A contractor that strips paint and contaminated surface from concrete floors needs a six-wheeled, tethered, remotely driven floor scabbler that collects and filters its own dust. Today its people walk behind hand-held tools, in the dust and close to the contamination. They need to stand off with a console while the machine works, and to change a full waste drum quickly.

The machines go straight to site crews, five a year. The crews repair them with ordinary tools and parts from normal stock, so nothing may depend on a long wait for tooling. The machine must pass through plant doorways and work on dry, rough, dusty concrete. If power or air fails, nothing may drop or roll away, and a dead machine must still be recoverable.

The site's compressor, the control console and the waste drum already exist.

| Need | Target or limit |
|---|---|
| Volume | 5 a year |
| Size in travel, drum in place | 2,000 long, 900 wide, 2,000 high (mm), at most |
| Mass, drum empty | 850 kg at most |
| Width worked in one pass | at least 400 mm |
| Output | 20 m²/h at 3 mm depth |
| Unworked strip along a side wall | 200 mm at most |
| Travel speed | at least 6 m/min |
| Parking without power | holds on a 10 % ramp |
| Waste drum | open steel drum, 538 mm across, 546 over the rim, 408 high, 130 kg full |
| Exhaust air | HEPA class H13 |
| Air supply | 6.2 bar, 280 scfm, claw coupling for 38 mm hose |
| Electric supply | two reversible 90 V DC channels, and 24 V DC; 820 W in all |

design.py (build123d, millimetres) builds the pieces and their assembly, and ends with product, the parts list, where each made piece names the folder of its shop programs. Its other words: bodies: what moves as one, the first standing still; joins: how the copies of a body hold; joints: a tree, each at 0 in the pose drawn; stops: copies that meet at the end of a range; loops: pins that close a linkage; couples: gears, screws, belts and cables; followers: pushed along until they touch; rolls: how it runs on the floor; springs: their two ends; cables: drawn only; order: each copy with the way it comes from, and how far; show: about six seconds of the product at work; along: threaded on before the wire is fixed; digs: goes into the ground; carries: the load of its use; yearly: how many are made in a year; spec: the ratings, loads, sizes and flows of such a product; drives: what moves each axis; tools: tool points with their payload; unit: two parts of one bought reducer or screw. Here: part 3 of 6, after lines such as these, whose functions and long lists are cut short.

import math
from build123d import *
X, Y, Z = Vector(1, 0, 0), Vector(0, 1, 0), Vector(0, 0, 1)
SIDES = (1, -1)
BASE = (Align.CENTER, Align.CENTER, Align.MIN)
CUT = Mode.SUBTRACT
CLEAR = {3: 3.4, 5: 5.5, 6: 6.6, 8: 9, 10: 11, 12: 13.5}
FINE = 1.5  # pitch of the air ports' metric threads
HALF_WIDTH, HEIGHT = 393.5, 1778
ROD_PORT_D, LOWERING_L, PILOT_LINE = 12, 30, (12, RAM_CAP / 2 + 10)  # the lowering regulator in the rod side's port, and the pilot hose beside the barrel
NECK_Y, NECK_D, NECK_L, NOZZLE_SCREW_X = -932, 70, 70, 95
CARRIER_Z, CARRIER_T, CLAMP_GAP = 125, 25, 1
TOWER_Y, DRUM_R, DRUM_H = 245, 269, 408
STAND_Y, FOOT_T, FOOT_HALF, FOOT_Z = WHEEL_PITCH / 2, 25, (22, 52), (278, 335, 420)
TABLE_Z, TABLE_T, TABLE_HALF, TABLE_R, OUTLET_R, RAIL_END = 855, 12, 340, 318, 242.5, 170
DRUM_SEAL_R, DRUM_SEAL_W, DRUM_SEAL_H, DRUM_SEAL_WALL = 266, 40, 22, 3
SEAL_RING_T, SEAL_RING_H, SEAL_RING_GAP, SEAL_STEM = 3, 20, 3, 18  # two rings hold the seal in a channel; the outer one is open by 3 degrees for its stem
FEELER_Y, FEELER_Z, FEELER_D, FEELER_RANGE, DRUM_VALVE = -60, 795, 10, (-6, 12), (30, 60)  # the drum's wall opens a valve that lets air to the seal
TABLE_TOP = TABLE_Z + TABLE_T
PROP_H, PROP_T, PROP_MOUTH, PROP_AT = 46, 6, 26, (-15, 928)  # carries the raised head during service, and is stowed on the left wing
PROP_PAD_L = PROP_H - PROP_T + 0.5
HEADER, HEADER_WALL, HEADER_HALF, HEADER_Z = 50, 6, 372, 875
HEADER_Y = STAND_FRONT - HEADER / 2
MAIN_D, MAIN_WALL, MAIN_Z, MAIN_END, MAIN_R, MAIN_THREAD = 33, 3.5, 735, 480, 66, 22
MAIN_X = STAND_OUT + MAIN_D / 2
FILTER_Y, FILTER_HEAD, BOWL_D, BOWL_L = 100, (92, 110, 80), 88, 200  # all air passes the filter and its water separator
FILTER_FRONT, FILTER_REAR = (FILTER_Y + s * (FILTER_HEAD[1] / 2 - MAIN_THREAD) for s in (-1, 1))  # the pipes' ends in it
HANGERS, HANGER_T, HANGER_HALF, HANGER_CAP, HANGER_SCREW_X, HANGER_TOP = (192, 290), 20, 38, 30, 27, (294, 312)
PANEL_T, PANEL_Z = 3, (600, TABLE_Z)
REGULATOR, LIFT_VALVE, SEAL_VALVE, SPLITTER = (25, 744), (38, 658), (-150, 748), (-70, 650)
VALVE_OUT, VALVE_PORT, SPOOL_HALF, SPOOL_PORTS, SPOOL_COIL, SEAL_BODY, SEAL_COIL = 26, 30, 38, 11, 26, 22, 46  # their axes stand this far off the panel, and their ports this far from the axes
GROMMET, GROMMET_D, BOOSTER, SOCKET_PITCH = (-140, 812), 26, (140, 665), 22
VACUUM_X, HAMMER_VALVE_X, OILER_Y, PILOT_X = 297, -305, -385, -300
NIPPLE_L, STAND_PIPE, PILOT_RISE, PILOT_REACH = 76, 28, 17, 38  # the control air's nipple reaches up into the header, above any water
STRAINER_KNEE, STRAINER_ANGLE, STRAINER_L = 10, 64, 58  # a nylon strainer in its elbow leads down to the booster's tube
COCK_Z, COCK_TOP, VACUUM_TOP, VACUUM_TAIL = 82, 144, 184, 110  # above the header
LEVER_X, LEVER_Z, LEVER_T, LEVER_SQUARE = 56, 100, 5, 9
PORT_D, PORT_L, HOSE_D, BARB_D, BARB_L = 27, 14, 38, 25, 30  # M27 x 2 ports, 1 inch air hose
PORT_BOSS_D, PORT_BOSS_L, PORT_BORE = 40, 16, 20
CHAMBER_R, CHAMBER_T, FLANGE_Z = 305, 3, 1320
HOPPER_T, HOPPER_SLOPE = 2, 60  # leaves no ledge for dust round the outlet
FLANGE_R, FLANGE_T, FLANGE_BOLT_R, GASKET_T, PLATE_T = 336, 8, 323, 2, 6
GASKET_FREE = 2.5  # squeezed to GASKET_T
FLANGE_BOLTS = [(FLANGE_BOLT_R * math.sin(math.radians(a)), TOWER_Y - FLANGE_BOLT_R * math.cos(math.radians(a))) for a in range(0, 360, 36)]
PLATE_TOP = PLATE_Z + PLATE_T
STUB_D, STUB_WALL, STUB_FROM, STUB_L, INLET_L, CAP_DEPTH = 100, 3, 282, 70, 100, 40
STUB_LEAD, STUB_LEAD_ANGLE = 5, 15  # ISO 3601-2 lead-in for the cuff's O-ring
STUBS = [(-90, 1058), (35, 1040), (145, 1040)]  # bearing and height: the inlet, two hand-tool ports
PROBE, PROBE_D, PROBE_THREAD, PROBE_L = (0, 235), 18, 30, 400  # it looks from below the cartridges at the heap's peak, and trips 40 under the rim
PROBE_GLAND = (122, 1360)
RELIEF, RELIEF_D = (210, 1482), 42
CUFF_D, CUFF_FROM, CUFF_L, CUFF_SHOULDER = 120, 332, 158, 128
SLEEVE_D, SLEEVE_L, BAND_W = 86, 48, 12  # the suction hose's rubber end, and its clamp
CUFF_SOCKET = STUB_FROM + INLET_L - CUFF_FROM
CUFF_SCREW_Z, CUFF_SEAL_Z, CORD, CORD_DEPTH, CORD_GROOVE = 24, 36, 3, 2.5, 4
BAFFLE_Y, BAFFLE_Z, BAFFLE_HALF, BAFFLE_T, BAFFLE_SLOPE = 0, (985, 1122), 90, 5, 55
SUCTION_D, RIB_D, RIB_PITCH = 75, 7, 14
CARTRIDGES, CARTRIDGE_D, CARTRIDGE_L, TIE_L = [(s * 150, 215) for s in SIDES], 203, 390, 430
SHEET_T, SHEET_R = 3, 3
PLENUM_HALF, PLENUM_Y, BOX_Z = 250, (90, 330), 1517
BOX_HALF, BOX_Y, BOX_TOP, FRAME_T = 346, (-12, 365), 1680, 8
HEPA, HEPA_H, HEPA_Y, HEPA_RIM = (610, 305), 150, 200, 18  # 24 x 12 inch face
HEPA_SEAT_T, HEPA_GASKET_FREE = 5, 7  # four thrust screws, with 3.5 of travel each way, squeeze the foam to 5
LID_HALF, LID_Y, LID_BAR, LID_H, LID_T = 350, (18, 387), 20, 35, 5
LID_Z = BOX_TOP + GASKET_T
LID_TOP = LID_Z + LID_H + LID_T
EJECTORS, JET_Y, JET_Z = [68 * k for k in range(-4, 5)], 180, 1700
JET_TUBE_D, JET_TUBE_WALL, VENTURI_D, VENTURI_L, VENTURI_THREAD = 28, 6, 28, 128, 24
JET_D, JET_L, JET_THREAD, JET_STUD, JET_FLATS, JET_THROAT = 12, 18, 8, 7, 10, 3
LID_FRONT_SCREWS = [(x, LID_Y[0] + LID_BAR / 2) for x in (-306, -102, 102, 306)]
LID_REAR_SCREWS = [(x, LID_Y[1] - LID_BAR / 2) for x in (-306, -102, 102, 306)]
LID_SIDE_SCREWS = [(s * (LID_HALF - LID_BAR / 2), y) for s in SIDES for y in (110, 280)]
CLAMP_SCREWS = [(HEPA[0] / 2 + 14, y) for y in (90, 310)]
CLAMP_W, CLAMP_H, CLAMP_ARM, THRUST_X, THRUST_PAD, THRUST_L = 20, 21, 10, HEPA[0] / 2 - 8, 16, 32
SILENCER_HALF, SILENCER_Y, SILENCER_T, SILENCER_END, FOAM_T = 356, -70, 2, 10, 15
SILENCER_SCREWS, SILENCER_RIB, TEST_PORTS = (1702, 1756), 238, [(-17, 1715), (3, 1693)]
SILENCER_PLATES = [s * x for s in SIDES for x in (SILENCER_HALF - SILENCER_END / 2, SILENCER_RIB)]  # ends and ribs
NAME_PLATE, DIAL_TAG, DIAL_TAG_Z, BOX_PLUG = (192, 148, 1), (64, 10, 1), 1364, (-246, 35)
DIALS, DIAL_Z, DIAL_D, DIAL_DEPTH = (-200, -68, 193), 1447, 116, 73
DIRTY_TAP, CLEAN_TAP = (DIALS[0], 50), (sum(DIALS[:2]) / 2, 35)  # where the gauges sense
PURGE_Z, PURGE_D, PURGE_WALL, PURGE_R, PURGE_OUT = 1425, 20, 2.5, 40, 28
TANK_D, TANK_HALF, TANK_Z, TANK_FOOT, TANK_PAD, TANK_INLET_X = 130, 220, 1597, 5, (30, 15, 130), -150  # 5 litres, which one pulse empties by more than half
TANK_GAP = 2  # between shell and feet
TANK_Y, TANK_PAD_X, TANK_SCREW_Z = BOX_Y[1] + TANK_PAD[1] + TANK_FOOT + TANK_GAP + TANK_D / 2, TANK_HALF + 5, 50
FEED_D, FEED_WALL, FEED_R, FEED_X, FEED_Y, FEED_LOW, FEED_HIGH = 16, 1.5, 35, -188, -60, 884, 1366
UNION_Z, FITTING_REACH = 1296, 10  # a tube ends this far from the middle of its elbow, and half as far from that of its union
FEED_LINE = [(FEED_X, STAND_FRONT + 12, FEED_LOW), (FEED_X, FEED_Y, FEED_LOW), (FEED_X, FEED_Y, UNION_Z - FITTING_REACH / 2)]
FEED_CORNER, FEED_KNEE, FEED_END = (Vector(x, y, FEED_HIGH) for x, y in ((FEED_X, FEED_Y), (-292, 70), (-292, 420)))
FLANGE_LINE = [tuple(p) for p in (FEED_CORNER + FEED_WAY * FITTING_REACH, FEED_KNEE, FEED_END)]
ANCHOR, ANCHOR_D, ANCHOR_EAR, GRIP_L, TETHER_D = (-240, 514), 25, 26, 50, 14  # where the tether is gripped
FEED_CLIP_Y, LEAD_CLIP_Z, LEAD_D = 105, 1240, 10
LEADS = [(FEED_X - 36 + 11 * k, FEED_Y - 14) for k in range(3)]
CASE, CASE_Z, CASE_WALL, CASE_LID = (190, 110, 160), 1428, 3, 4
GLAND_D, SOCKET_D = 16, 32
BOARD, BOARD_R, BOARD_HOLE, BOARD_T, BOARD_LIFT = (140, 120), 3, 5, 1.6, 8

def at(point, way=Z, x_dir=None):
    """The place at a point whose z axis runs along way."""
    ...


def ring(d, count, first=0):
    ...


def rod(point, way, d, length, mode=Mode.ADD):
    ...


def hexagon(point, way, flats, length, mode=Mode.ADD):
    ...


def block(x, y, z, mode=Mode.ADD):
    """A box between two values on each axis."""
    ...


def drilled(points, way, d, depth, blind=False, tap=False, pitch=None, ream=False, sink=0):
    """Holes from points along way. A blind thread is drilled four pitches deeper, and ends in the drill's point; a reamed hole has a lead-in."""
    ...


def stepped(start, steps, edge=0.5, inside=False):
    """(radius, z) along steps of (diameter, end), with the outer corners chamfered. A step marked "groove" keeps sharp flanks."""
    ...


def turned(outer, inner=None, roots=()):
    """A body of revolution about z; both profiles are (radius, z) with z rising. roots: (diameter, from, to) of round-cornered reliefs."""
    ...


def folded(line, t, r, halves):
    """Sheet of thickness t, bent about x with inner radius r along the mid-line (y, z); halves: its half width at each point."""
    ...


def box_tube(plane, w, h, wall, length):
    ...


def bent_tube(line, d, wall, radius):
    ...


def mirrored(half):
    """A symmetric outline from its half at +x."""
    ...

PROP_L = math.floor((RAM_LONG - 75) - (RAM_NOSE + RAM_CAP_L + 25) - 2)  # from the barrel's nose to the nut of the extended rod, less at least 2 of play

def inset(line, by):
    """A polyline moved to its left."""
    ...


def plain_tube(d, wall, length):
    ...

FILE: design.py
def make_arm_prop():
    """Set round the extended lift rod, it keeps the cylinder from closing; its knob then screws into one side and bars the mouth."""
    side, web = (PROP_MOUTH + PROP_T) / 2, PROP_H - PROP_T / 2
    with BuildPart() as prop:
        folded([(-side, 0), (-side, web), (side, web), (side, 0)], PROP_T, PROP_T, PROP_L / 2)
        drilled([(0, 0, PROP_H)], -Z, CLEAR[8], PROP_T)
        drilled([(0, PROP_MOUTH / 2 + PROP_T, 9)], -Y, 8, PROP_T, tap=True)
    return prop.part


def make_prop_pad():
    with BuildPart() as pad:
        rod((0, 0, 0), Z, 14, PROP_PAD_L)
        drilled([(0, 0, PROP_PAD_L)], -Z, 8, 20, blind=True, tap=True)
    return pad.part


def make_prop_knob():
    with BuildPart() as knob:
        turned([(4, -25), (4, 0), (7, 0), (7, 6), (16, 6), (16, 18)])
    return knob.part


def make_air_header():
    half = HEADER / 2
    with BuildPart() as header:
        box_tube(Plane.YZ.offset(-HEADER_HALF), HEADER, HEADER, HEADER_WALL, 2 * HEADER_HALF)
        drilled([(MAIN_X, 0, -half)], Z, 25, 10)
        drilled([(VACUUM_X, 0, half)], -Z, PORT_BORE, 10)
        drilled([(HAMMER_VALVE_X, -half, 0)], Y, PORT_BORE, 10)
        drilled([(FEED_X, half, FEED_LOW - HEADER_Z)], -Y, 12, 10, tap=True, pitch=FINE)  # above any water
        drilled([(x, 0, -half) for x in (VACUUM_X, PILOT_X)], Z, 12, 10, tap=True, pitch=FINE)
    return header.part


def make_port_boss():
    with BuildPart() as boss:
        rod((0, 0, 0), Z, PORT_BOSS_D, PORT_BOSS_L)
        drilled([(0, 0, PORT_BOSS_L)], -Z, PORT_D, PORT_BOSS_L, tap=True, pitch=2)
    return boss.part


def make_header_cap():
    with BuildPart() as cap:
        with BuildSketch(Plane.YZ):
            RectangleRounded(HEADER - 4, HEADER - 4, 7)
        extrude(amount=HEADER_WALL)
    return cap.part


MAIN_LINE = [(0, FILTER_FRONT, MAIN_Z), (0, HEADER_Y, MAIN_Z), (0, HEADER_Y, HEADER_Z - HEADER / 2)]


def make_air_main():
    with BuildPart() as main:
        bent_tube(MAIN_LINE, MAIN_D, MAIN_WALL, MAIN_R)
    return main.part


def make_inlet_pipe():
    return plain_tube(MAIN_D, MAIN_WALL, MAIN_END - FILTER_REAR)


def make_pipe_hanger():
    """About the pipe's axis; it is tacked to the table with pipe and filter in place."""
    (inner, outer), under = (x - MAIN_X for x in HANGER_TOP), TABLE_Z - MAIN_Z
    with BuildPart() as hanger:
        with BuildSketch(Plane.XZ):
            Polygon((-HANGER_HALF, CLAMP_GAP / 2), (HANGER_HALF, CLAMP_GAP / 2), (HANGER_HALF, HANGER_CAP), (0, HANGER_CAP + 12),
                    (outer, under), (inner, under), (-HANGER_HALF, HANGER_CAP), align=None)
            Circle(MAIN_D / 2, mode=CUT)
        extrude(amount=HANGER_T / 2, both=True)
        drilled([(s * HANGER_SCREW_X, 0, CLAMP_GAP / 2) for s in SIDES], Z, 8, 18, blind=True, tap=True)
    return hanger.part


def make_hanger_cap():
    with BuildPart() as cap:
        with BuildSketch(Plane.XZ):
            Polygon(*mirrored([(HANGER_HALF, -HANGER_CAP), (HANGER_HALF, -CLAMP_GAP / 2)]), align=None)
            Circle(MAIN_D / 2, mode=CUT)
        extrude(amount=HANGER_T / 2, both=True)
        drilled([(s * HANGER_SCREW_X, 0, -HANGER_CAP) for s in SIDES], Z, CLEAR[8], HANGER_CAP)
    return cap.part


def make_valve_panel():
    with BuildPart() as panel:
        with BuildSketch(Plane.YZ):
            with Locations((0, sum(PANEL_Z) / 2)):
                RectangleRounded(2 * STAND_Y, PANEL_Z[1] - PANEL_Z[0], 6)
            with Locations(REGULATOR, LIFT_VALVE, SEAL_VALVE, SPLITTER, BOOSTER):
                Circle(CLEAR[10] / 2, mode=CUT)
            with Locations(GROMMET):
                Circle(GROMMET_D / 2, mode=CUT)
        extrude(amount=PANEL_T)
    return panel.part


def make_grommet():
    r = GROMMET_D / 2
    with BuildPart() as grommet:
        turned([(r, -PANEL_T - 2), (r + 1, -PANEL_T), (r, -PANEL_T), (r, 0), (r + 4, 0), (r + 3, 2.5)], [(r - 3, -PANEL_T - 2), (r - 3, 2.5)])
    return grommet.part


def make_drum_seal():
    """Drawn deflated, 9 clear of the drum. At 1 bar its folded wall rolls out to 42 deep, and presses its bead on the rim 31 below the table."""
    w, h, t = DRUM_SEAL_W / 2, DRUM_SEAL_H, DRUM_SEAL_WALL
    with BuildPart() as seal:
        with BuildSketch(Plane.XZ) as section:
            with Locations((DRUM_SEAL_R, 0)):
                Polygon(*mirrored([(w, 0), (w, -h), (w / 2, -h), (w / 2, -3 * t), (w / 2 - 2, -3 * t), (w / 2 - 2, -16)]), align=None)
                fillet(section.vertices().group_by(Axis.Y)[0], 4)
                Polygon(*mirrored([(w - t, -t), (w - t, t - h), (w / 2 + t, t - h), (w / 2 + t, -2 * t)]), align=None, mode=CUT)
        revolve(axis=Axis.Z)
        rod((0, t / 2 - DRUM_SEAL_R - w, -8), -Y, 9, SEAL_STEM + t / 2)  # inflation stem
    return seal.part


def seal_ring(bore, angle):
    with BuildPart() as band:
        with BuildSketch(Plane.XZ):
            Polygon((bore, -SEAL_RING_H), (bore + SEAL_RING_T, -SEAL_RING_H), (bore + SEAL_RING_T, 0), (bore, 0), align=None)
        revolve(axis=Axis.Z.reverse(), revolution_arc=angle)
    return band.part


def make_inner_seal_ring():
    return seal_ring(OUTLET_R, 360)


def make_outer_seal_ring():
    return seal_ring(2 * DRUM_SEAL_R - OUTLET_R - SEAL_RING_T, 360 - SEAL_RING_GAP)


def make_valve_bracket():
    side, length = DRUM_VALVE
    with BuildPart() as bracket:
        with BuildSketch(Plane.YZ) as outline:
            Polygon(*mirrored([(length / 2 - 5, -side / 2 - 5), (length / 2 - 5, TABLE_Z - FEELER_Z)]), align=None)
            fillet(outline.vertices().group_by(Axis.Y)[0], 6)
            Circle(CLEAR[10] / 2, mode=CUT)
        extrude(amount=-PANEL_T)
    return bracket.part


# ---------------------------------------------------------------- dust chamber, about the tower's axis

SHELL_HOLES = [(*stub, STUB_D + 0.3) for stub in STUBS]


def make_chamber_shell():
    with BuildPart() as shell:
        rod((0, 0, TABLE_TOP), Z, 2 * CHAMBER_R, FLANGE_Z - TABLE_TOP)
        rod((0, 0, TABLE_TOP), Z, 2 * (CHAMBER_R - CHAMBER_T), FLANGE_Z - TABLE_TOP, CUT)
        for bearing, z, d in SHELL_HOLES:
            rod((0, 0, z), (math.cos(math.radians(bearing)), math.sin(math.radians(bearing)), 0), d, FLANGE_R, CUT)
    return shell.part


def make_hopper():
    slope = math.radians(HOPPER_SLOPE)
    dr, dz, wall = HOPPER_T * math.sin(slope), HOPPER_T * math.cos(slope), CHAMBER_R - CHAMBER_T
    outer = [(OUTLET_R + dr, 0), (wall, (wall - OUTLET_R - dr) * math.tan(slope))]
    with BuildPart() as hopper:
        turned(outer, [(r - dr, z + dz) for r, z in outer])
    return hopper.part


def flange_ring(t):
    with BuildPart() as flange:
        with BuildSketch():
            with Locations((0, TOWER_Y)):
                Circle(FLANGE_R)
                Circle(CHAMBER_R - 8, mode=CUT)
            with Locations(*FLANGE_BOLTS):
                Circle(CLEAR[8] / 2, mode=CUT)
        extrude(amount=t)
    return flange.part


def make_chamber_flange():
    return flange_ring(FLANGE_T)


def make_flange_gasket():
    return flange_ring(GASKET_FREE)


def make_inlet_stub():
    r, bore = STUB_D / 2, STUB_D / 2 - STUB_WALL
    with BuildPart() as stub:
        turned([(r, 0), (r, INLET_L - STUB_LEAD), (r - STUB_LEAD * math.tan(math.radians(STUB_LEAD_ANGLE)), INLET_L)], [(bore, 0), (bore, INLET_L)])
    return stub.part


def make_inlet_baffle():
    """Takes the chips' blast in front of the cartridges, and throws them under these into the middle of the drum."""
    knee, run = BAFFLE_Y - TOWER_Y, (BAFFLE_Z[1] - BAFFLE_Z[0]) / math.tan(math.radians(BAFFLE_SLOPE))
    with BuildPart() as baffle:
        folded([(-CHAMBER_R, BAFFLE_Z[1]), (knee, BAFFLE_Z[1]), (knee + run, BAFFLE_Z[0])], BAFFLE_T, BAFFLE_T, BAFFLE_HALF)
        rod((0, 0, TABLE_TOP), Z, 2 * (CHAMBER_R - CHAMBER_T), FLANGE_Z - TABLE_TOP, Mode.INTERSECT)
    return baffle.part


def make_port_stub():
    return plain_tube(STUB_D, STUB_WALL, STUB_L)


def make_port_cap():
    with BuildPart() as cap:
        turned(stepped(0, [(STUB_D + 8, CAP_DEPTH + 6)], 2))
        rod((0, 0, 0), Z, STUB_D - 3, CAP_DEPTH, CUT)
    return cap.part


def make_cuff():
    """The suction hose's sleeve is clamped on its barbed spigot."""
    r, stub, hose, groove = CUFF_D / 2, STUB_D / 2 + 0.2, NECK_D / 2, STUB_D / 2 + CORD_DEPTH
    with BuildPart() as cuff:
        turned([(r - 7, 0), (r, 18), (r, 92), (47, CUFF_SHOULDER), (hose, CUFF_SHOULDER), (hose, CUFF_L - 8), (hose + 1, CUFF_L - 8), (hose - 1, CUFF_L)],
               [(stub + 1, 0), (stub, 1), (stub, CUFF_SEAL_Z), (groove, CUFF_SEAL_Z), (groove, CUFF_SEAL_Z + CORD_GROOVE), (stub, CUFF_SEAL_Z + CORD_GROOVE),
                (stub, CUFF_SOCKET), (STUB_D / 2 - STUB_WALL, CUFF_SOCKET), (hose - 4, 110), (hose - 4, CUFF_L - 1), (hose - 3, CUFF_L)])
        for x, y in ring(CUFF_D, 3, 180):
            drilled([(x, y, CUFF_SCREW_Z)], Vector(-x, -y).normalized(), 5, 12, tap=True)
    return cuff.part


def make_hose_sleeve():
    """Screws onto the hose's helix."""
    spigot = CUFF_L - CUFF_SHOULDER
    with BuildPart() as end:
        turned(stepped(0, [(SLEEVE_D, SLEEVE_L)], 2), [(NECK_D / 2, 0), (NECK_D / 2, spigot), (SUCTION_D / 2, spigot), (SUCTION_D / 2, SLEEVE_L)])
    return end.part


def band_clamp(d):
    with BuildPart() as band:
        turned(stepped(0, [(d + 4, BAND_W)]), [(d / 2, 0), (d / 2, BAND_W)])
        rod((d / 2 + 5, -12, BAND_W / 2), Y, 9, 24)
    return band.part


def make_level_probe():
    with BuildPart() as probe:
        rod((0, 0, 0), -Z, PROBE_D, PROBE_THREAD)
        rod((0, 0, 0), -Z, PROBE_D - 2, PROBE_L)
        hexagon((0, 0, 0), Z, 24, 8)
        rod((0, 0, 8), Z, 18, 24)
    return probe.part


def make_filter_plate():
    with BuildPart() as plate:
        with BuildSketch():
            with Locations((0, TOWER_Y)):
                Circle(FLANGE_R)
            SlotCenterPoint((0.9 * ANCHOR[0], 0.9 * ANCHOR[1] + 0.1 * TOWER_Y), ANCHOR, 2 * ANCHOR_EAR)
            with Locations(*CARTRIDGES):
                Circle(62, mode=CUT)
                Rectangle(130, 24)  # the spider that takes the tie rod
            with Locations(*FLANGE_BOLTS):
                Circle(CLEAR[8] / 2, mode=CUT)
            for centre, d in ((PROBE, PROBE_D), (ANCHOR, ANCHOR_D)):
                with Locations(centre):
                    Circle(d / 2 + 0.25, mode=CUT)
            mouth = Vector(ANCHOR) + (Vector(ANCHOR) - Vector(0, TOWER_Y)).normalized() * ANCHOR_EAR
            SlotCenterPoint(mouth, ANCHOR, TETHER_D + 2, mode=CUT)  # lets the finished tether in and out sideways
        extrude(amount=PLATE_T)
        drilled([(x, y, PLATE_T) for x, y in CARTRIDGES], -Z, 8, PLATE_T, tap=True)
        drilled([(FEED_END.X + 20, FEED_CLIP_Y, PLATE_T)], -Z, 6, PLATE_T, tap=True)
        drilled([(*DIRTY_TAP, PLATE_T)], -Z, 5, PLATE_T, tap=True)
    return plate.part


def make_cartridge():
    """Hangs on a fixed tie rod by a wing nut, and is changed from below with the drum out."""
    r = CARTRIDGE_D / 2
    with BuildPart() as cartridge:
        with BuildSketch(Plane.XY.offset(-CARTRIDGE_L)):
            Polygon(*(p for pair in zip(ring(CARTRIDGE_D - 4, 30), ring(CARTRIDGE_D - 44, 30, 6)) for p in pair), align=None)
        extrude(amount=CARTRIDGE_L)
        rod((0, 0, 0), -Z, CARTRIDGE_D, 16)
        rod((0, 0, -CARTRIDGE_L), Z, CARTRIDGE_D, 14)
        rod((0, 0, 0), -Z, 2 * r - 62, CARTRIDGE_L - 4, CUT)
        rod((0, 0, -CARTRIDGE_L), Z, CLEAR[8], 4, CUT)
    return cartridge.part


def make_plenum_front():
    """Folded about its own x axis, which stands upright on the filter plate."""
    middle = (PLATE_TOP + BOX_Z) / 2
    with BuildPart() as front:
        line = [(-PLENUM_HALF, PLENUM_Y[1] - SHEET_T), (-PLENUM_HALF, PLENUM_Y[0]), (PLENUM_HALF, PLENUM_Y[0]), (PLENUM_HALF, PLENUM_Y[1] - SHEET_T)]
        folded(inset(line, SHEET_T / 2), SHEET_T, SHEET_R, (BOX_Z - PLATE_TOP) / 2)
        for x in DIALS:
            rod((DIAL_Z - middle, x, PLENUM_Y[0]), Z, CLEAR[10], SHEET_T, CUT)
    return front.part


CASE_SCREWS = [(s * (CASE[0] / 2 - 16), CASE_Z + dz) for s in SIDES for dz in (-40, 40)]


def make_plenum_back():
    with BuildPart() as back:
        with BuildSketch(Plane.XZ):
            Polygon(*mirrored([(PLENUM_HALF, PLATE_TOP), (PLENUM_HALF, BOX_Z)]), align=None)
            with Locations(*((x, PURGE_Z) for x, y in CARTRIDGES)):
                Circle(PURGE_D / 2 + 0.15, mode=CUT)
            with Locations(*CASE_SCREWS):
                Circle(CLEAR[6] / 2, mode=CUT)
            with Locations(RELIEF):
                Circle(RELIEF_D / 2 + 0.25, mode=CUT)
            with Locations(PROBE_GLAND):
                Circle(GLAND_D / 2 + 0.25, mode=CUT)
        extrude(amount=SHEET_T)
    return back.part

PURGE_Y = CARTRIDGES[0][1] + 36  # it blows through the opening behind the spider
PURGE_LINE = [(0, PLENUM_Y[1] + PURGE_OUT, PURGE_Z), (0, PURGE_Y, PURGE_Z), (0, PURGE_Y, PLATE_TOP + 24)]


def make_purge_tube():
    with BuildPart() as tube:
        bent_tube(PURGE_LINE, PURGE_D, PURGE_WALL, PURGE_R)
    return tube.part


def make_feed_tube():
    with BuildPart() as tube:
        bent_tube(FEED_LINE, FEED_D, FEED_WALL, FEED_R)
    return tube.part


def make_riser_tube():
    return plain_tube(FEED_D, FEED_WALL, FEED_HIGH - UNION_Z - 1.5 * FITTING_REACH)


def make_flange_tube():
    with BuildPart() as tube:
        bent_tube(FLANGE_LINE, FEED_D, FEED_WALL, FEED_R)
    return tube.part


def make_name_plate():
    with BuildPart() as plate:
        with BuildSketch(Plane.YZ):
            RectangleRounded(*NAME_PLATE[:2], 4)
        extrude(amount=NAME_PLATE[2])
    return plate.part


def make_dial_tag():
    with BuildPart() as tag:
        with BuildSketch():
            RectangleRounded(*DIAL_TAG[:2], 2)
        extrude(amount=DIAL_TAG[2])
    return tag.part


# ---------------------------------------------------------------- HEPA stage and ejectors

def make_hepa_box():
    top = BOX_TOP - FRAME_T
    with BuildPart() as box:
        folded(inset([(BOX_Y[0], top), (BOX_Y[0], BOX_Z), (BOX_Y[1], BOX_Z), (BOX_Y[1], top)], SHEET_T / 2), SHEET_T, SHEET_R, BOX_HALF - SHEET_T)
        with BuildSketch(Plane.XY.offset(BOX_Z)):
            with Locations((0, sum(PLENUM_Y) / 2)):
                RectangleRounded(2 * PLENUM_HALF - 20, PLENUM_Y[1] - PLENUM_Y[0] - 20, 8)
        extrude(amount=SHEET_T, mode=CUT)
        drilled([(*CLEAN_TAP, BOX_Z)], Z, 5, SHEET_T, tap=True)
        drilled([(*BOX_PLUG, BOX_Z)], Z, 10, SHEET_T, tap=True, pitch=1)  # a plugged tap on the filter's clean side
    return box.part


def make_hepa_box_end():
    with BuildPart() as end:
        with BuildSketch(Plane.YZ) as outline:
            Polygon((BOX_Y[0], BOX_Z), (BOX_Y[1], BOX_Z), (BOX_Y[1], BOX_TOP - FRAME_T), (BOX_Y[0], BOX_TOP - FRAME_T), align=None)
            fillet(outline.vertices().group_by(Axis.Y)[0], SHEET_R + SHEET_T)
        extrude(amount=SHEET_T)
    return end.part


LID_SCREWS = LID_FRONT_SCREWS + LID_REAR_SCREWS + LID_SIDE_SCREWS


def make_hepa_frame():
    with BuildPart() as frame:
        with BuildSketch():
            Polygon(*mirrored([(LID_HALF, BOX_Y[0]), (LID_HALF, LID_Y[1])]), align=None)
            with Locations((0, HEPA_Y)):
                Rectangle(HEPA[0] + 4, HEPA[1] + 4, mode=CUT)
        extrude(amount=FRAME_T)
        drilled([(x, y, FRAME_T) for x, y in LID_SCREWS + [(s * x, y) for s in SIDES for x, y in CLAMP_SCREWS]], -Z, 6, FRAME_T, tap=True)
    return frame.part


def filter_rim(t, wider):
    with BuildPart() as rim:
        with BuildSketch():
            Rectangle(*(side + 2 * wider for side in HEPA))
            Rectangle(*(side - 2 * (HEPA_RIM + wider) for side in HEPA), mode=CUT)
        extrude(amount=t)
    return rim.part


def make_filter_seat():
    return filter_rim(HEPA_SEAT_T, 2)


def make_hepa_filter():
    w, deep = (side - 2 * HEPA_RIM for side in HEPA)
    with BuildPart() as hepa:
        Box(*HEPA, HEPA_H, align=BASE)
        Box(w, deep, 12, align=BASE, mode=CUT)
        with Locations((0, 0, HEPA_H - 30)):
            Box(w, deep, 30, align=BASE, mode=CUT)
        with Locations((0, 0, HEPA_H - 50)):
            with GridLocations(24, 1, 23, 1):
                Box(8, deep, 20, align=BASE, mode=CUT)
        with Locations(*((s * 200, 0, HEPA_H - 4) for s in SIDES)):
            Box(25, HEPA[1], 3, align=BASE)  # lifting straps, with a hand's room under them
    return hepa.part


def make_receiver_pad():
    w, t, h = TANK_PAD
    with BuildPart() as pad:
        block((-w / 2, w / 2), (0, t), (-h / 2, h / 2))
        drilled([(0, t, s * TANK_SCREW_Z) for s in SIDES], -Y, 8, t, tap=True)
    return pad.part


def make_filter_clamp():
    """x runs outward from the filter's middle, and y up from the frame; slackened, it swings aside and lets the filter out."""
    x, nose, under = CLAMP_SCREWS[0][0], THRUST_X - THRUST_PAD / 2, CLAMP_H - CLAMP_ARM
    heel, back = x - CLAMP_W / 2, x + CLAMP_W / 2 - 1
    with BuildPart() as clamp:
        with BuildSketch() as outline:
            Polygon((heel, 0), (back, 0), (back, CLAMP_H), (nose, CLAMP_H), (nose, under), (heel, under), align=None)
            fillet(outline.vertices().sort_by_distance((heel, under, 0))[0], 4.5)
        extrude(amount=CLAMP_W / 2, both=True)
        drilled([(x, CLAMP_H, 0)], -Y, CLEAR[6], CLAMP_H)
        drilled([(THRUST_X, CLAMP_H, 0)], -Y, 8, CLAMP_ARM, tap=True)
    return clamp.part


def make_thrust_screw():
    r = THRUST_PAD / 2
    with BuildPart() as screw:
        turned([(r, 0), (r, 3), (5, 7), (3, 7), (3, 8), (4, 9), (4, THRUST_L - 0.6), (3.4, THRUST_L)])
        hexagon((0, 0, THRUST_L), -Z, 4, 5, CUT)
    return screw.part


def lid_sheet(t, hollow):
    with BuildPart() as sheet:
        with BuildSketch():
            with Locations((0, sum(LID_Y) / 2)):
                Rectangle(2 * LID_HALF, LID_Y[1] - LID_Y[0])
                if hollow:
                    Rectangle(2 * (LID_HALF - LID_BAR), LID_Y[1] - LID_Y[0] - 2 * LID_BAR, mode=CUT)
            with Locations(*LID_SCREWS):
                Circle(CLEAR[6] / 2, mode=CUT)
        extrude(amount=t)
    return sheet.part


def make_lid_gasket():
    return lid_sheet(GASKET_FREE, True)


def make_lid_top():
    return lid_sheet(LID_T, False)


def lid_bar():
    block((-LID_HALF, LID_HALF), (0, LID_BAR), (0, LID_H))
    drilled([(x, LID_BAR / 2, LID_H) for x, y in LID_FRONT_SCREWS], -Z, CLEAR[6], LID_H)


def make_venturi_bar():
    with BuildPart() as bar:
        lid_bar()
        drilled([(x, LID_BAR, JET_Z - LID_Z) for x in EJECTORS], -Y, VENTURI_THREAD, LID_BAR, tap=True, pitch=FINE)
    return bar.part


def make_lid_back():
    with BuildPart() as bar:
        lid_bar()
    return bar.part


def make_lid_side():
    with BuildPart() as bar:
        block((-LID_BAR / 2, LID_BAR / 2), (LID_Y[0] + LID_BAR, LID_Y[1] - LID_BAR), (0, LID_H))
        drilled([(0, y, LID_H) for x, y in LID_SIDE_SCREWS if x > 0], -Z, CLEAR[6], LID_H)
        drilled([(LID_BAR / 2, JET_Y, JET_Z - LID_Z)], -X, 20.5, LID_BAR)
    return bar.part


def make_jet_tube():
    half = LID_HALF - LID_BAR
    with BuildPart() as tube:
        rod((-half, 0, 0), X, JET_TUBE_D, 2 * half)
        rod((-half, 0, 0), X, JET_TUBE_D - 2 * JET_TUBE_WALL, 2 * half, CUT)
        drilled([(x, -JET_TUBE_D / 2, 0) for x in EJECTORS], Y, JET_THREAD, 9, tap=True, pitch=1)
        for s in SIDES:
            drilled([(s * half, 0, 0)], X * -s, 20, 18, blind=True, tap=True, pitch=FINE)
    return tube.part


def make_jet():
    """Nine throats of 3 pass 150 scfm at 5.5 bar."""
    with BuildPart() as jet:
        turned([*stepped(-JET_STUD, [(JET_THREAD, -1.5), (JET_THREAD - 1.4, 0, "groove"), (JET_D, 8)])[:-2], (JET_D / 2, 8), (JET_THROAT, JET_L)], [(JET_THROAT / 2, -JET_STUD), (JET_THROAT / 2, JET_L)])
        for s in SIDES:
            block((s * JET_FLATS / 2, s * JET_D), (-JET_D, JET_D), (2, JET_L), CUT)
    return jet.part


def make_venturi():
    """Air enters at z = 0 and leaves through the threaded end."""
    shoulder = VENTURI_L - LID_BAR
    with BuildPart() as venturi:
        turned(stepped(0, [(VENTURI_D, shoulder), (VENTURI_THREAD - 2.4, shoulder + 3, "groove"), (VENTURI_THREAD, VENTURI_L)], 1), [(12, 0), (6.5, 12), (6.5, VENTURI_L - 50), (9, VENTURI_L)])
    return venturi.part


def make_silencer():
    back = LID_Y[0] - SILENCER_T
    with BuildPart() as hood:
        line = inset([(back + 30, LID_TOP + SILENCER_T), (LID_Y[0], LID_TOP + SILENCER_T), (LID_Y[0], HEIGHT), (SILENCER_Y, HEIGHT), (SILENCER_Y, BOX_TOP)], SILENCER_T / 2)
        folded(line, SILENCER_T, SILENCER_T, SILENCER_HALF)
        for x, y in LID_FRONT_SCREWS:
            rod((x, y, LID_TOP), Z, CLEAR[6], SILENCER_T, CUT)
        for x in SILENCER_PLATES:
            for z in SILENCER_SCREWS:
                rod((x, SILENCER_Y, z), Y, CLEAR[5], SILENCER_T, CUT)
    return hood.part


def make_silencer_end():
    front, rear = SILENCER_Y + SILENCER_T, LID_Y[0] - SILENCER_T
    with BuildPart() as end:
        with BuildSketch(Plane.YZ) as outline:
            Polygon((front, BOX_TOP + 0.5), (rear, BOX_TOP + 0.5), (rear, HEIGHT - SILENCER_T), (front, HEIGHT - SILENCER_T), align=None)
            fillet(outline.vertices().group_by(Axis.Y)[-1], 3)
        extrude(amount=SILENCER_END / 2, both=True)
        drilled([(0, front, z) for z in SILENCER_SCREWS], Y, 5, 13, blind=True, tap=True)
        drilled([(SILENCER_END / 2, *port) for port in TEST_PORTS], -X, 6, SILENCER_END, tap=True)  # for the probe of the filter's leak test
    return end.part


def foam_pad(length):
    with BuildPart() as foam:
        block((-length / 2 + 1, length / 2 - 1), (0, FOAM_T), (BOX_TOP + 3, HEIGHT - 6))
    return foam.part


def make_silencer_foam():
    return foam_pad(2 * SILENCER_RIB - SILENCER_END)


def make_end_foam():
    return foam_pad(SILENCER_PLATES[0] - SILENCER_RIB - SILENCER_END)


def make_board():
    with BuildPart() as board:
        with BuildSketch():
            RectangleRounded(*BOARD, BOARD_R)
            with GridLocations(BOARD[0] - 2 * BOARD_HOLE, BOARD[1] - 2 * BOARD_HOLE, 2, 2):
                Circle(1.6, mode=CUT)
        extrude(amount=BOARD_T)
    return board.part


# ---------------------------------------------------------------- bought air and electric parts; the face that seats is at z = 0

DIAL_PORT = Rot(0, 0, -20) * at((-DIAL_D / 2, 0, DIAL_DEPTH / 2), -X)


def make_dial_case():
    with BuildPart() as case:
        rod((0, 0, 0), Z, DIAL_D - 4, DIAL_DEPTH - 12)
        rod((0, 0, 0), -Z, 10, 14)
        rod((0, 0, 0), Z, 7, DIAL_DEPTH - 1)
        with BuildSketch(Plane.XY.offset(DIAL_DEPTH - 2.5)):
            Polygon((1, 1), (-1, -1), (-30, 30), align=None)
        extrude(amount=1)
        hexagon((0, 4 - DIAL_D / 2, PLENUM_Y[0] - DIRTY_TAP[1]), -Y, 14, 20)
        rod((0, 0, 0), -Z, 4, 14, CUT)  # the stud senses the plenum
        rod(DIAL_PORT.position, -DIAL_PORT.z_axis.direction, 15, 10)  # spare port
        rod(DIAL_PORT.position, -DIAL_PORT.z_axis.direction, 10, 8, CUT)
    return case.part


def make_dial_face():
    r, z = DIAL_D / 2, DIAL_DEPTH
    with BuildPart() as face:
        turned([(r, z - 12), (r, z - 2), (r - 2, z)], [(3.5, z - 12), (3.5, z - 3), (r - 6, z - 3), (r - 5, z)])
        with Locations((0, 0, z - 3)):
            with PolarLocations(r - 12, 11, start_angle=-45, angular_range=297):
                Box(8, 1.2, 1, mode=CUT)
    return face.part


def make_elbow(thread, length, body, rise, reach, bore, barb=0):
    """A hose elbow; its tail points along +x."""
    with BuildPart() as elbow:
        rod((0, 0, 0), -Z, thread, length)
        hexagon((0, 0, 0), Z, body, rise + body / 2)
        rod((0, 0, rise), X, body - 2, reach - barb)
        if barb:
            rod((0, 0, rise), X, BARB_D, reach)
        rod((0, 0, -length), Z, bore, length + rise, CUT)
        rod((0, 0, rise), X, bore, reach, CUT)
    return elbow.part


def make_ferrule():
    """With the end of the hose that it squeezes onto the barb; z = 0 is the barb's tip."""
    with BuildPart() as ferrule:
        turned(stepped(-BARB_L, [(HOSE_D + 4, 14)], 1.5), [(BARB_D / 2, -BARB_L), (BARB_D / 2, 0), (HOSE_D / 2 + 0.5, 0), (HOSE_D / 2 + 0.5, 14)])
    return ferrule.part


def make_union(thread, length, flats, high, bore, socket=0):
    with BuildPart() as union:
        rod((0, 0, 0), -Z, thread, length)
        hexagon((0, 0, 0), Z, flats, high)
        if bore:
            rod((0, 0, -length), Z, bore, length + high, CUT)
        if socket:
            rod((0, 0, 12), Z, socket, high, CUT)
    return union.part


def tube_nuts(ways, reach):
    """Compression nuts whose tubes end at reach from the origin."""
    for way in ways:
        rod((0, 0, 0), way, 19, reach + 4)
        hexagon(way * (reach + 4), way, 24, 14)
    for way in ways:
        rod((0, 0, 0), way, FEED_D - 2 * FEED_WALL, reach, CUT)
        rod(way * reach, way, FEED_D, 18, CUT)


def make_riser_union():
    with BuildPart() as union:
        tube_nuts((Z, -Z), FITTING_REACH / 2)
    return union.part


def make_feed_elbow():
    with BuildPart() as elbow:
        Box(20, 20, 20)
        tube_nuts((X, -Z), FITTING_REACH)
    return elbow.part


def make_feed_tee():
    with BuildPart() as tee:
        hexagon((0, 0, -16), Z, 24, 46)
        rod((0, 0, 16), X, 16, 24)
        rod((0, 0, -16), Z, FEED_D, 16, CUT)
        rod((0, 0, 0), Z, 10, 22, CUT)
        rod((0, 0, 16), X, 10, 24, CUT)
    return tee.part


def make_purge_receiver():
    """Its axis is x; an outlet at each end, the inlet underneath, and two feet toward -y."""
    r, foot, wall = TANK_D / 2, -TANK_D / 2 - TANK_GAP - TANK_FOOT, 2.5
    with BuildPart() as tank:
        with BuildSketch():
            RectangleRounded(2 * TANK_HALF, TANK_D, 30)
            RectangleRounded(2 * (TANK_HALF - wall), TANK_D - 2 * wall, 30 - wall, mode=CUT)
            split(bisect_by=Plane.ZX)
        revolve(axis=Axis.X)
        for s in SIDES:
            block((s * (TANK_HALF - 60), s * (TANK_PAD_X + TANK_PAD[0] / 2)), (foot, foot + TANK_FOOT), (-r, r))
            block((s * (TANK_HALF - 60), s * (TANK_HALF - 50)), (foot, 1 - r), (-12, 12))
            hexagon((s * (TANK_HALF - 1), 0, 0), X * s, 32, 21)
        hexagon((TANK_INLET_X, 0, 2 - r), -Z, 17, 19)
        rod((-TANK_HALF - 20, 0, 0), X, 19, 2 * TANK_HALF + 40, CUT)
        rod((TANK_INLET_X, 0, 0), -Z, 7, r + 20, CUT)
        for s in SIDES:
            for z in (-TANK_SCREW_Z, TANK_SCREW_Z):
                rod((s * TANK_PAD_X, foot, z), Y, CLEAR[8], TANK_FOOT, CUT)
    return tank.part


def make_drain_cock():
    with BuildPart() as cock:
        rod((0, 0, 0), -Z, 12, 8)
        hexagon((0, 0, 0), Z, 19, 12)
        rod((0, 0, 12), Z, 17, 70)
        hexagon((0, 0, 82), Z, 30, 44)
        rod((0, 0, 126), Z, 14, 16)
        rod((0, 0, 104), X, 10, 24)
        block((20, 24), (-6, 6), (98, 140))
        rod((0, 0, -8), Z, 7, 100, CUT)
    return cock.part


def make_tether_grip():
    """A gland whose steel mesh sock draws tight on the tether, so that no pull reaches the plug."""
    with BuildPart() as grip:
        turned([(ANCHOR_D / 2, -PLATE_T - 9), (ANCHOR_D / 2, 0), (14, 0), (14, 24), (10, 30), (8.5, GRIP_L)])
        hexagon((0, 0, 0), Z, 30, 8)
        rod((0, 0, -PLATE_T - 9), Z, TETHER_D + 0.2, PLATE_T + 9 + GRIP_L, CUT)
    return grip.part


def make_tube_clip():
    high = FEED_HIGH - PLATE_TOP
    with BuildPart() as clip:
        block((-12, 28), (-9, 9), (0, 6))
        block((-12, 12), (-9, 9), (0, high + 12))
        rod((0, -9, high), Y, FEED_D, 18, CUT)
        rod((20, 0, 0), Z, CLEAR[6], 6, CUT)
    return clip.part


def make_lead_clip():
    """Springs onto the feed tube, and holds the three heavy leads."""
    with BuildPart() as clip:
        with BuildSketch():
            Circle(FEED_D / 2 + 3)
            with Locations((LEADS[1][0] - FEED_X, LEADS[1][1] - FEED_Y)):
                RectangleRounded(40, 16, 7)
            with Locations((-6, -7)):
                Circle(7)
            with Locations(*((x - FEED_X, y - FEED_Y) for x, y in LEADS)):
                Circle(LEAD_D / 2 + 0.2, mode=CUT)
            Circle(FEED_D / 2, mode=CUT)
            Rectangle(FEED_D - 1.2, FEED_D, align=(Align.CENTER, Align.MIN), mode=CUT)
        extrude(amount=8, both=True)
    return clip.part


def make_inlet_valve():
    """Ball valve with a claw coupling, on the air main's end."""
    with BuildPart() as valve:
        hexagon((0, 0, -MAIN_THREAD), Z, 46, 26)
        rod((0, 0, 0), Z, 50, 40)
        rod((0, 0, 40), Z, 40, 22)
        rod((0, 0, 62), Z, 62, 16)
        for s in SIDES:
            block((s * 20, s * 36), (-9, 9), (70, 96))
        rod((0, 0, 20), X, 14, 42)
        block((38, 43), (-10, 10), (-60, 30))
        rod((0, 0, 0), -Z, MAIN_D, MAIN_THREAD, CUT)
        rod((0, 0, 0), Z, 25, 78, CUT)
    return valve.part


def make_air_filter():
    """Its ports lie on the y axis; the bowl comes off while the head is screwed on."""
    r, top, half = BOWL_D / 2, -FILTER_HEAD[2] / 2, FILTER_HEAD[1] / 2
    end = top - BOWL_L
    with BuildPart() as unit:
        Box(*FILTER_HEAD)
        fillet(unit.edges().filter_by(Axis.Z), 18)
        turned([(4, end - 30), (4, end - 14), (9, end - 14), (9, end), (r - 16, end + 4), (r, end + 26), (r, top - 24), (r + 2, top - 22), (r + 2, top)])  # bowl and drain
        rod((0, -half, 0), Y, MAIN_D - 2 * MAIN_WALL, 2 * half, CUT)
        for s in SIDES:
            rod((0, s * half, 0), Y * -s, MAIN_D, MAIN_THREAD, CUT)
    return unit.part


def make_vacuum_valve():
    """Measured from the header's face, as are the cock and the elbow on it."""
    with BuildPart() as valve:
        rod((0, 0, PORT_BOSS_L), -Z, PORT_D, PORT_L)
        hexagon((0, 0, PORT_BOSS_L), Z, 41, 12)
        rod((0, 0, PORT_BOSS_L + 12), Z, 56, COCK_Z - PORT_BOSS_L - 12)
        rod((0, 0, 53), Y, 42, 78)  # coil
        rod((0, 0, 0), Z, 19, COCK_Z, CUT)
        rod((0, 0, COCK_Z), -Z, PORT_D, PORT_BOSS_L, CUT)
    return valve.part


def make_vacuum_cock():
    with BuildPart() as cock:
        rod((0, 0, COCK_Z), -Z, PORT_D, PORT_L)
        hexagon((0, 0, COCK_Z), Z, 44, COCK_TOP - COCK_Z)
        rod((0, 0, LEVER_Z), X, 14, LEVER_X)
        with Locations(at((LEVER_X, 0, LEVER_Z), X)):
            Box(LEVER_SQUARE, LEVER_SQUARE, LEVER_T - 0.5, align=BASE)
        rod((LEVER_X, 0, LEVER_Z), X, 8, LEVER_T + 9)
        rod((0, 0, 0), Z, 19, COCK_TOP, CUT)
        rod((0, 0, COCK_TOP), -Z, PORT_D, PORT_BOSS_L, CUT)
    return cock.part


def make_vacuum_elbow():
    """Its tail points along +y."""
    with BuildPart() as elbow:
        rod((0, 0, COCK_TOP), -Z, PORT_D, PORT_L)
        rod((0, 0, COCK_TOP), Z, 38, VACUUM_TOP - COCK_TOP)
        with Locations((0, 0, VACUUM_TOP)):
            Sphere(22)
        rod((0, 0, VACUUM_TOP), Y, 36, 60)
        hexagon((0, 60, VACUUM_TOP), Y, 40, VACUUM_TAIL - 60 - BARB_L)
        rod((0, 0, VACUUM_TOP), Y, BARB_D, VACUUM_TAIL)
        rod((0, 0, 0), Z, 19, VACUUM_TOP, CUT)
        rod((0, 0, VACUUM_TOP), Y, 19, VACUUM_TAIL, CUT)
    return elbow.part


def make_cock_lever():
    with BuildPart() as lever:
        with BuildSketch(Plane.YZ.offset(LEVER_X)):
            with Locations((0, LEVER_Z)):
                Circle(13)
                Rectangle(120, 16, align=(Align.MAX, Align.CENTER))
                Rectangle(LEVER_SQUARE + 0.1, LEVER_SQUARE + 0.1, mode=CUT)
        extrude(amount=LEVER_T)
    return lever.part


def make_hammer_valve():
    """Measured from the header's face; its outlet is underneath, toward -x."""
    reach = HEADER_Y - HEADER / 2 - OILER_Y
    with BuildPart() as valve:
        rod((0, 0, PORT_BOSS_L), -Z, PORT_D, PORT_L)
        hexagon((0, 0, PORT_BOSS_L), Z, 41, 30 - PORT_BOSS_L)
        block((-32, 26), (-28, 28), (30, reach + 30))
        rod((26, 0, reach - 22), X, 40, 44)  # coil
        rod((0, 0, -PORT_L), Z, 19, reach + PORT_L, CUT)
        rod((-32, 0, reach), X, PORT_D, 16, CUT)
        rod((-32, 0, reach), X, 19, 40, CUT)
    return valve.part


OILER_TOP, OILER_OUTLET, BEND_ANGLE, BEND_RISE, BEND_TAIL = HEADER_Z - 32, 98, 50, 36, 54
BEND_TIP = Pos(0, 0, BEND_RISE) * Rot(0, BEND_ANGLE, 0) * Pos(0, 0, BEND_TAIL)


def make_oiler():
    with BuildPart() as oiler:
        turned([(10, -385), (10, -368), (40, -360), (54, -340), (54, -150), (59, -150), (59, -130), (56, -130), (56, -72), (44, -58), (18, -58), (18, 0), (PORT_D / 2, 0), (PORT_D / 2, PORT_L)])
        rod((0, 0, -OILER_OUTLET), -Y, 44, 62)
        rod((-34, -22, -62), Z, 24, 26)  # sight dome
        rod((0, -62, -OILER_OUTLET), Y, PORT_D, 16, CUT)
        rod((0, -62, -OILER_OUTLET), Y, 19, 62, CUT)
        rod((0, 0, PORT_L), -Z, 19, OILER_OUTLET + PORT_L + 8, CUT)
    return oiler.part


def make_relief_valve():
    """Lets air in when the hose is blocked, so that lid and drum see 150 mbar at most."""
    with BuildPart() as valve:
        rod((0, 0, 0), -Z, RELIEF_D, 14)
        hexagon((0, 0, 0), Z, 48, 12)
        rod((0, 0, 12), Z, 48, 46)
        rod((0, 0, -14), Z, 32, 26, CUT)
    return valve.part


def panel_stud():
    rod((0, 0, 0), -Z, 10, 15)


def valve_body(d, half):
    """A round body that stands upright, along x, on a boss."""
    panel_stud()
    rod((0, 0, 0), Z, 22, VALVE_OUT - d / 2 + 6)
    with BuildSketch(Plane.XY.offset(VALVE_OUT), mode=Mode.PRIVATE) as section:
        RectangleRounded(2 * half, d, 7)
        split(bisect_by=Plane.ZX)
    revolve(section.sketch, Axis((0, 0, VALVE_OUT), X))


def valve_ports(flats, *heights):
    for x in heights:
        hexagon((x, -VALVE_PORT, VALVE_OUT), Y, flats, 2 * VALVE_PORT)


def make_regulator():
    with BuildPart() as regulator:
        valve_body(44, 19)
        valve_ports(20, 0)
        hexagon((0, 0, VALVE_OUT), Z, 14, 29)  # plugged gauge port
        with Locations(at((19, 0, VALVE_OUT), X)):
            Cone(13, 9, 10, align=BASE)  # bonnet
        rod((19, 0, VALVE_OUT), X, 8, 20)  # spindle
    return regulator.part


def make_regulator_knob():
    with BuildPart() as knob:
        turned(stepped(0, [(34, 13)], 3))
        with PolarLocations(19, 8):
            Cylinder(4, 13, align=BASE, mode=CUT)
        rod((0, 0, 0), Z, 7.9, 8, CUT)
    return knob.part


def make_lift_valve():
    """A spool valve; its two coils stand on top, and it exhausts underneath."""
    with BuildPart() as valve:
        valve_body(42, SPOOL_HALF - 10)
        valve_ports(15, -SPOOL_PORTS, SPOOL_PORTS)
        for s in SIDES:
            hexagon((s * SPOOL_HALF, 0, VALVE_OUT), X * -s, 38, 11)
        rod((SPOOL_HALF, 0, VALVE_OUT), X, 32, SPOOL_COIL)
        rod((-SPOOL_HALF, 0, VALVE_OUT), X, 12, 10, CUT)
    return valve.part


def make_exhaust_throttle():
    with BuildPart() as throttle:
        turned([(6, -8), (6, 0), (11, 0), (11, 7), (8, 22)])
        hexagon((0, 0, 0), Z, 24, 7)
    return throttle.part


def make_booster():
    with BuildPart() as booster:
        panel_stud()
        block((-22, 22), (-20, 20), (0, 44))
        rod((0, -65, 22), Y, 42, 130)
        rod((22, 0, 22), X, 30, 28)
    return booster.part


def make_lowering_regulator():
    """Passes 2 bar to the rod side; the check valve's pilot is tapped ahead of it, at the full 8 bar."""
    with BuildPart() as regulator:
        rod((0, 0, 0), -Z, ROD_PORT_D, 8)
        block((-17, 17), (-13, 13), (0, LOWERING_L))
        rod((0, -13, 16), -Y, 22, 24)  # setting knob
    return regulator.part


def make_seal_valve():
    with BuildPart() as valve:
        valve_body(40, SEAL_BODY)
        valve_ports(15, 4)
        rod((0, 0, VALVE_OUT), Z, 12, 26)  # hand override
    return valve.part


def make_seal_coil():
    with BuildPart() as coil:
        turned(stepped(0, [(28, SEAL_COIL), (14, SEAL_COIL + 6)], 1.5))
    return coil.part


def make_pilot_nipple():
    with BuildPart() as nipple:
        turned([(4.5, -STAND_PIPE), (4.5, -8), (6, -8), (6, 0), (8, 0), (8, NIPPLE_L)], [(3.5, -STAND_PIPE), (3.5, NIPPLE_L)])
        for z in (0, NIPPLE_L - 14):
            hexagon((0, 0, z), Z, 19, 14)
        rod((0, 0, 0), Z, 7, NIPPLE_L, CUT)
        rod((0, 0, NIPPLE_L), -Z, 12, 10, CUT)
    return nipple.part


def make_pilot_elbow():
    with BuildPart() as elbow:
        add(make_elbow(12, 8, 27, PILOT_RISE, PILOT_REACH, 7))
        rod((PILOT_REACH, 0, PILOT_RISE), -X, 10, 12, CUT)
    return elbow.part


STRAINER_TIP = Pos(0, 0, STRAINER_KNEE) * Rot(0, STRAINER_ANGLE, 0) * Pos(0, 0, STRAINER_L)


def make_pilot_strainer():
    knee, way = Z * STRAINER_KNEE, STRAINER_TIP.z_axis.direction
    with BuildPart() as strainer:
        rod((0, 0, 0), -Z, 10, 10)
        rod((0, 0, 0), Z, 15, STRAINER_KNEE)
        with Locations(knee):
            Sphere(9)
        rod(knee, way, 13, STRAINER_L)
        rod(knee + way * 20, way, 17, STRAINER_L - 28)
        rod(knee, -Z, 6, STRAINER_KNEE + 10, CUT)
        rod(knee - way, way, 5, STRAINER_L + 1, CUT)
    return strainer.part


def make_drum_valve():
    """Its feeler leaves along +z; without a drum it springs out, and the valve vents the seal."""
    side, length = DRUM_VALVE
    with BuildPart() as valve:
        block((-side / 2, side / 2), (-side / 2, side / 2), (-length, 0))
        rod((-side / 2, 0, -length / 2), -X, 10, 15)
        rod((side / 2, 0, 12 - length), -X, 10, 8, CUT)
        rod((0, 0, 0), -Z, FEELER_D + 0.1, 10, CUT)
        rod((0, 0, -10), -Z, 14, 6 + FEELER_RANGE[1] - FEELER_RANGE[0], CUT)
    return valve.part


def make_drum_feeler():
    r, collar, tip = FEELER_D / 2, -10 - FEELER_RANGE[1], TOWER_Y - DRUM_R + 4 - FEELER_Y
    with BuildPart() as feeler:
        turned([(6.9, collar - 6), (6.9, collar), (r, collar), (r, tip)])  # the drum's wall pushes its flat end straight in
    return feeler.part


def make_seal_switch():
    with BuildPart() as switch:
        rod((0, 0, 0), -Z, 10, 7)
        hexagon((0, 0, 0), Z, 22, 12)
        rod((0, 0, 12), Z, 22, 30)
    return switch.part


def make_splitter():
    with BuildPart() as splitter:
        panel_stud()
        block((-2 * SOCKET_PITCH, 2 * SOCKET_PITCH), (-25, 25), (0, 26))
        with Locations((0, 0, 26)):
            with GridLocations(SOCKET_PITCH, SOCKET_PITCH, 4, 2):
                Cylinder(7, 8, align=BASE)
    return splitter.part


def make_purge_valve():
    with BuildPart() as valve:
        hexagon((0, 0, -16), Z, 30, 22)
        rod((0, 0, 6), Z, 66, 34)
        rod((0, 0, 40), Z, 36, 36)  # coil
        hexagon((0, 0, 22), -X, 30, 46)
        rod((0, 0, -16), Z, PURGE_D, 16, CUT)
        rod((0, 0, 0), Z, 14, 22, CUT)
        rod((0, 0, 22), -X, 19, 46, CUT)
    return valve.part


def make_hose_bend():
    """The oiler's outlet and the manifold's inlet; its tail leans toward +x."""
    way = BEND_TIP.z_axis.direction
    with BuildPart() as bend:
        rod((0, 0, 0), -Z, PORT_D, PORT_L)
        hexagon((0, 0, 0), Z, 41, 16)
        rod((0, 0, 16), Z, 36, BEND_RISE - 16)
        with Locations((0, 0, BEND_RISE)):
            Sphere(21)
        rod((0, 0, BEND_RISE), way, 36, BEND_TAIL - BARB_L)
        rod((0, 0, BEND_RISE), way, BARB_D, BEND_TAIL)
        rod((0, 0, -PORT_L), Z, 19, BEND_RISE + PORT_L + 4, CUT)
        rod((0, 0, BEND_RISE), way, 18, BEND_TAIL, CUT)
    return bend.part


# the junction box's own z axis points rearward, and its x axis to the machine's right
GLANDS = [(SOCKET_D, -45, 88), (GLAND_D, 56, 88), (GLAND_D, 56, 60), (GLAND_D, 56, 32), (GLAND_D, -3, 85)]  # thread, height, depth; the first takes the tether's socket
SOCKET_L, SOCKET_THREAD, TETHER_PLUG_L, EARTH = 6, 10, 70, (82, 0, 16)
LEFT_GLANDS = [(GLAND_D, -45, 85), (GLAND_D, -3, 85)]
LID_CORNERS = [(sx * (CASE[0] / 2 - 7), sy * (CASE[2] / 2 - 7)) for sx in SIDES for sy in SIDES]
BOARD_HOLES = [(sx * (BOARD[0] / 2 - BOARD_HOLE), sy * (BOARD[1] / 2 - BOARD_HOLE)) for sx in SIDES for sy in SIDES]


def make_junction_box():
    w, deep, h = CASE
    with BuildPart() as case:
        Box(w, h, deep, align=BASE)
        fillet(case.edges().filter_by(Axis.Z), 6)
        with Locations((0, 0, CASE_WALL)):
            Box(w - 2 * CASE_WALL, h - 2 * CASE_WALL, deep, align=BASE, mode=CUT)
        for x, y in LID_CORNERS:
            rod((x, y, 0), Z, 12, deep)
            rod((x, y, deep), -Z, 5, 14, CUT)
        for x, y in BOARD_HOLES:
            rod((x, y, 0), Z, 7, CASE_WALL + BOARD_LIFT)
            rod((x, y, CASE_WALL + BOARD_LIFT), -Z, 3, 7, CUT)
        for x, z in CASE_SCREWS:
            rod((x, z - CASE_Z, 0), Z, 13, 9)
            rod((x, z - CASE_Z, 0), Z, 6, 9, CUT)
        rod(EARTH, -Z, 12, EARTH[2])
        rod(EARTH, -Z, 5, 12, CUT)
        for s, glands in ((1, GLANDS), (-1, LEFT_GLANDS)):
            for d, y, z in glands:
                rod((s * w / 2, y, z), X * -s, d, CASE_WALL, CUT)
    return case.part


def make_junction_lid():
    with BuildPart() as lid:
        with BuildSketch():
            RectangleRounded(CASE[0], CASE[2], 6)
            Circle(11.15, mode=CUT)
            with Locations(*LID_CORNERS):
                Circle(CLEAR[5] / 2, mode=CUT)
        extrude(amount=CASE_LID)
    return lid.part


def make_tether_socket():
    with BuildPart() as socket:
        rod((0, 0, -8), Z, SOCKET_D, 8 + SOCKET_L + SOCKET_THREAD)
        hexagon((0, 0, 0), Z, FLATS[SOCKET_D], SOCKET_L)
    return socket.part


def make_tether_plug():
    with BuildPart() as plug:
        turned(stepped(0, [(38, 24), (32, TETHER_PLUG_L - 12), (24, TETHER_PLUG_L)], 1))
        rod((0, 0, 0), Z, SOCKET_D, SOCKET_THREAD, CUT)  # its coupling nut
    return plug.part


def make_stop_button():
    with BuildPart() as button:
        turned([(9, -46), (11, -44), (11, 0), (15, 0), (15, 10), (9, 10), (9, 18), (20, 18), (20, 26), (14, 31)])
    return button.part


# ---------------------------------------------------------------- fasteners: the face that bears is at z = 0, the shank toward -z

def cap_screw(d, length):
    head, key = {5: (8.5, 4), 6: (10, 5), 8: (13, 6), 10: (16, 8), 12: (18, 10)}[d]  # ISO 4762
    with BuildPart() as screw:
        turned([(d / 2 - 0.6, -length), (d / 2, 0.6 - length), (d / 2, 0), (head / 2, 0), (head / 2, 0.9 * d), (head / 2 - 0.1 * d, d)])
        hexagon((0, 0, d), -Z, key, 0.55 * d, CUT)
    return screw.part
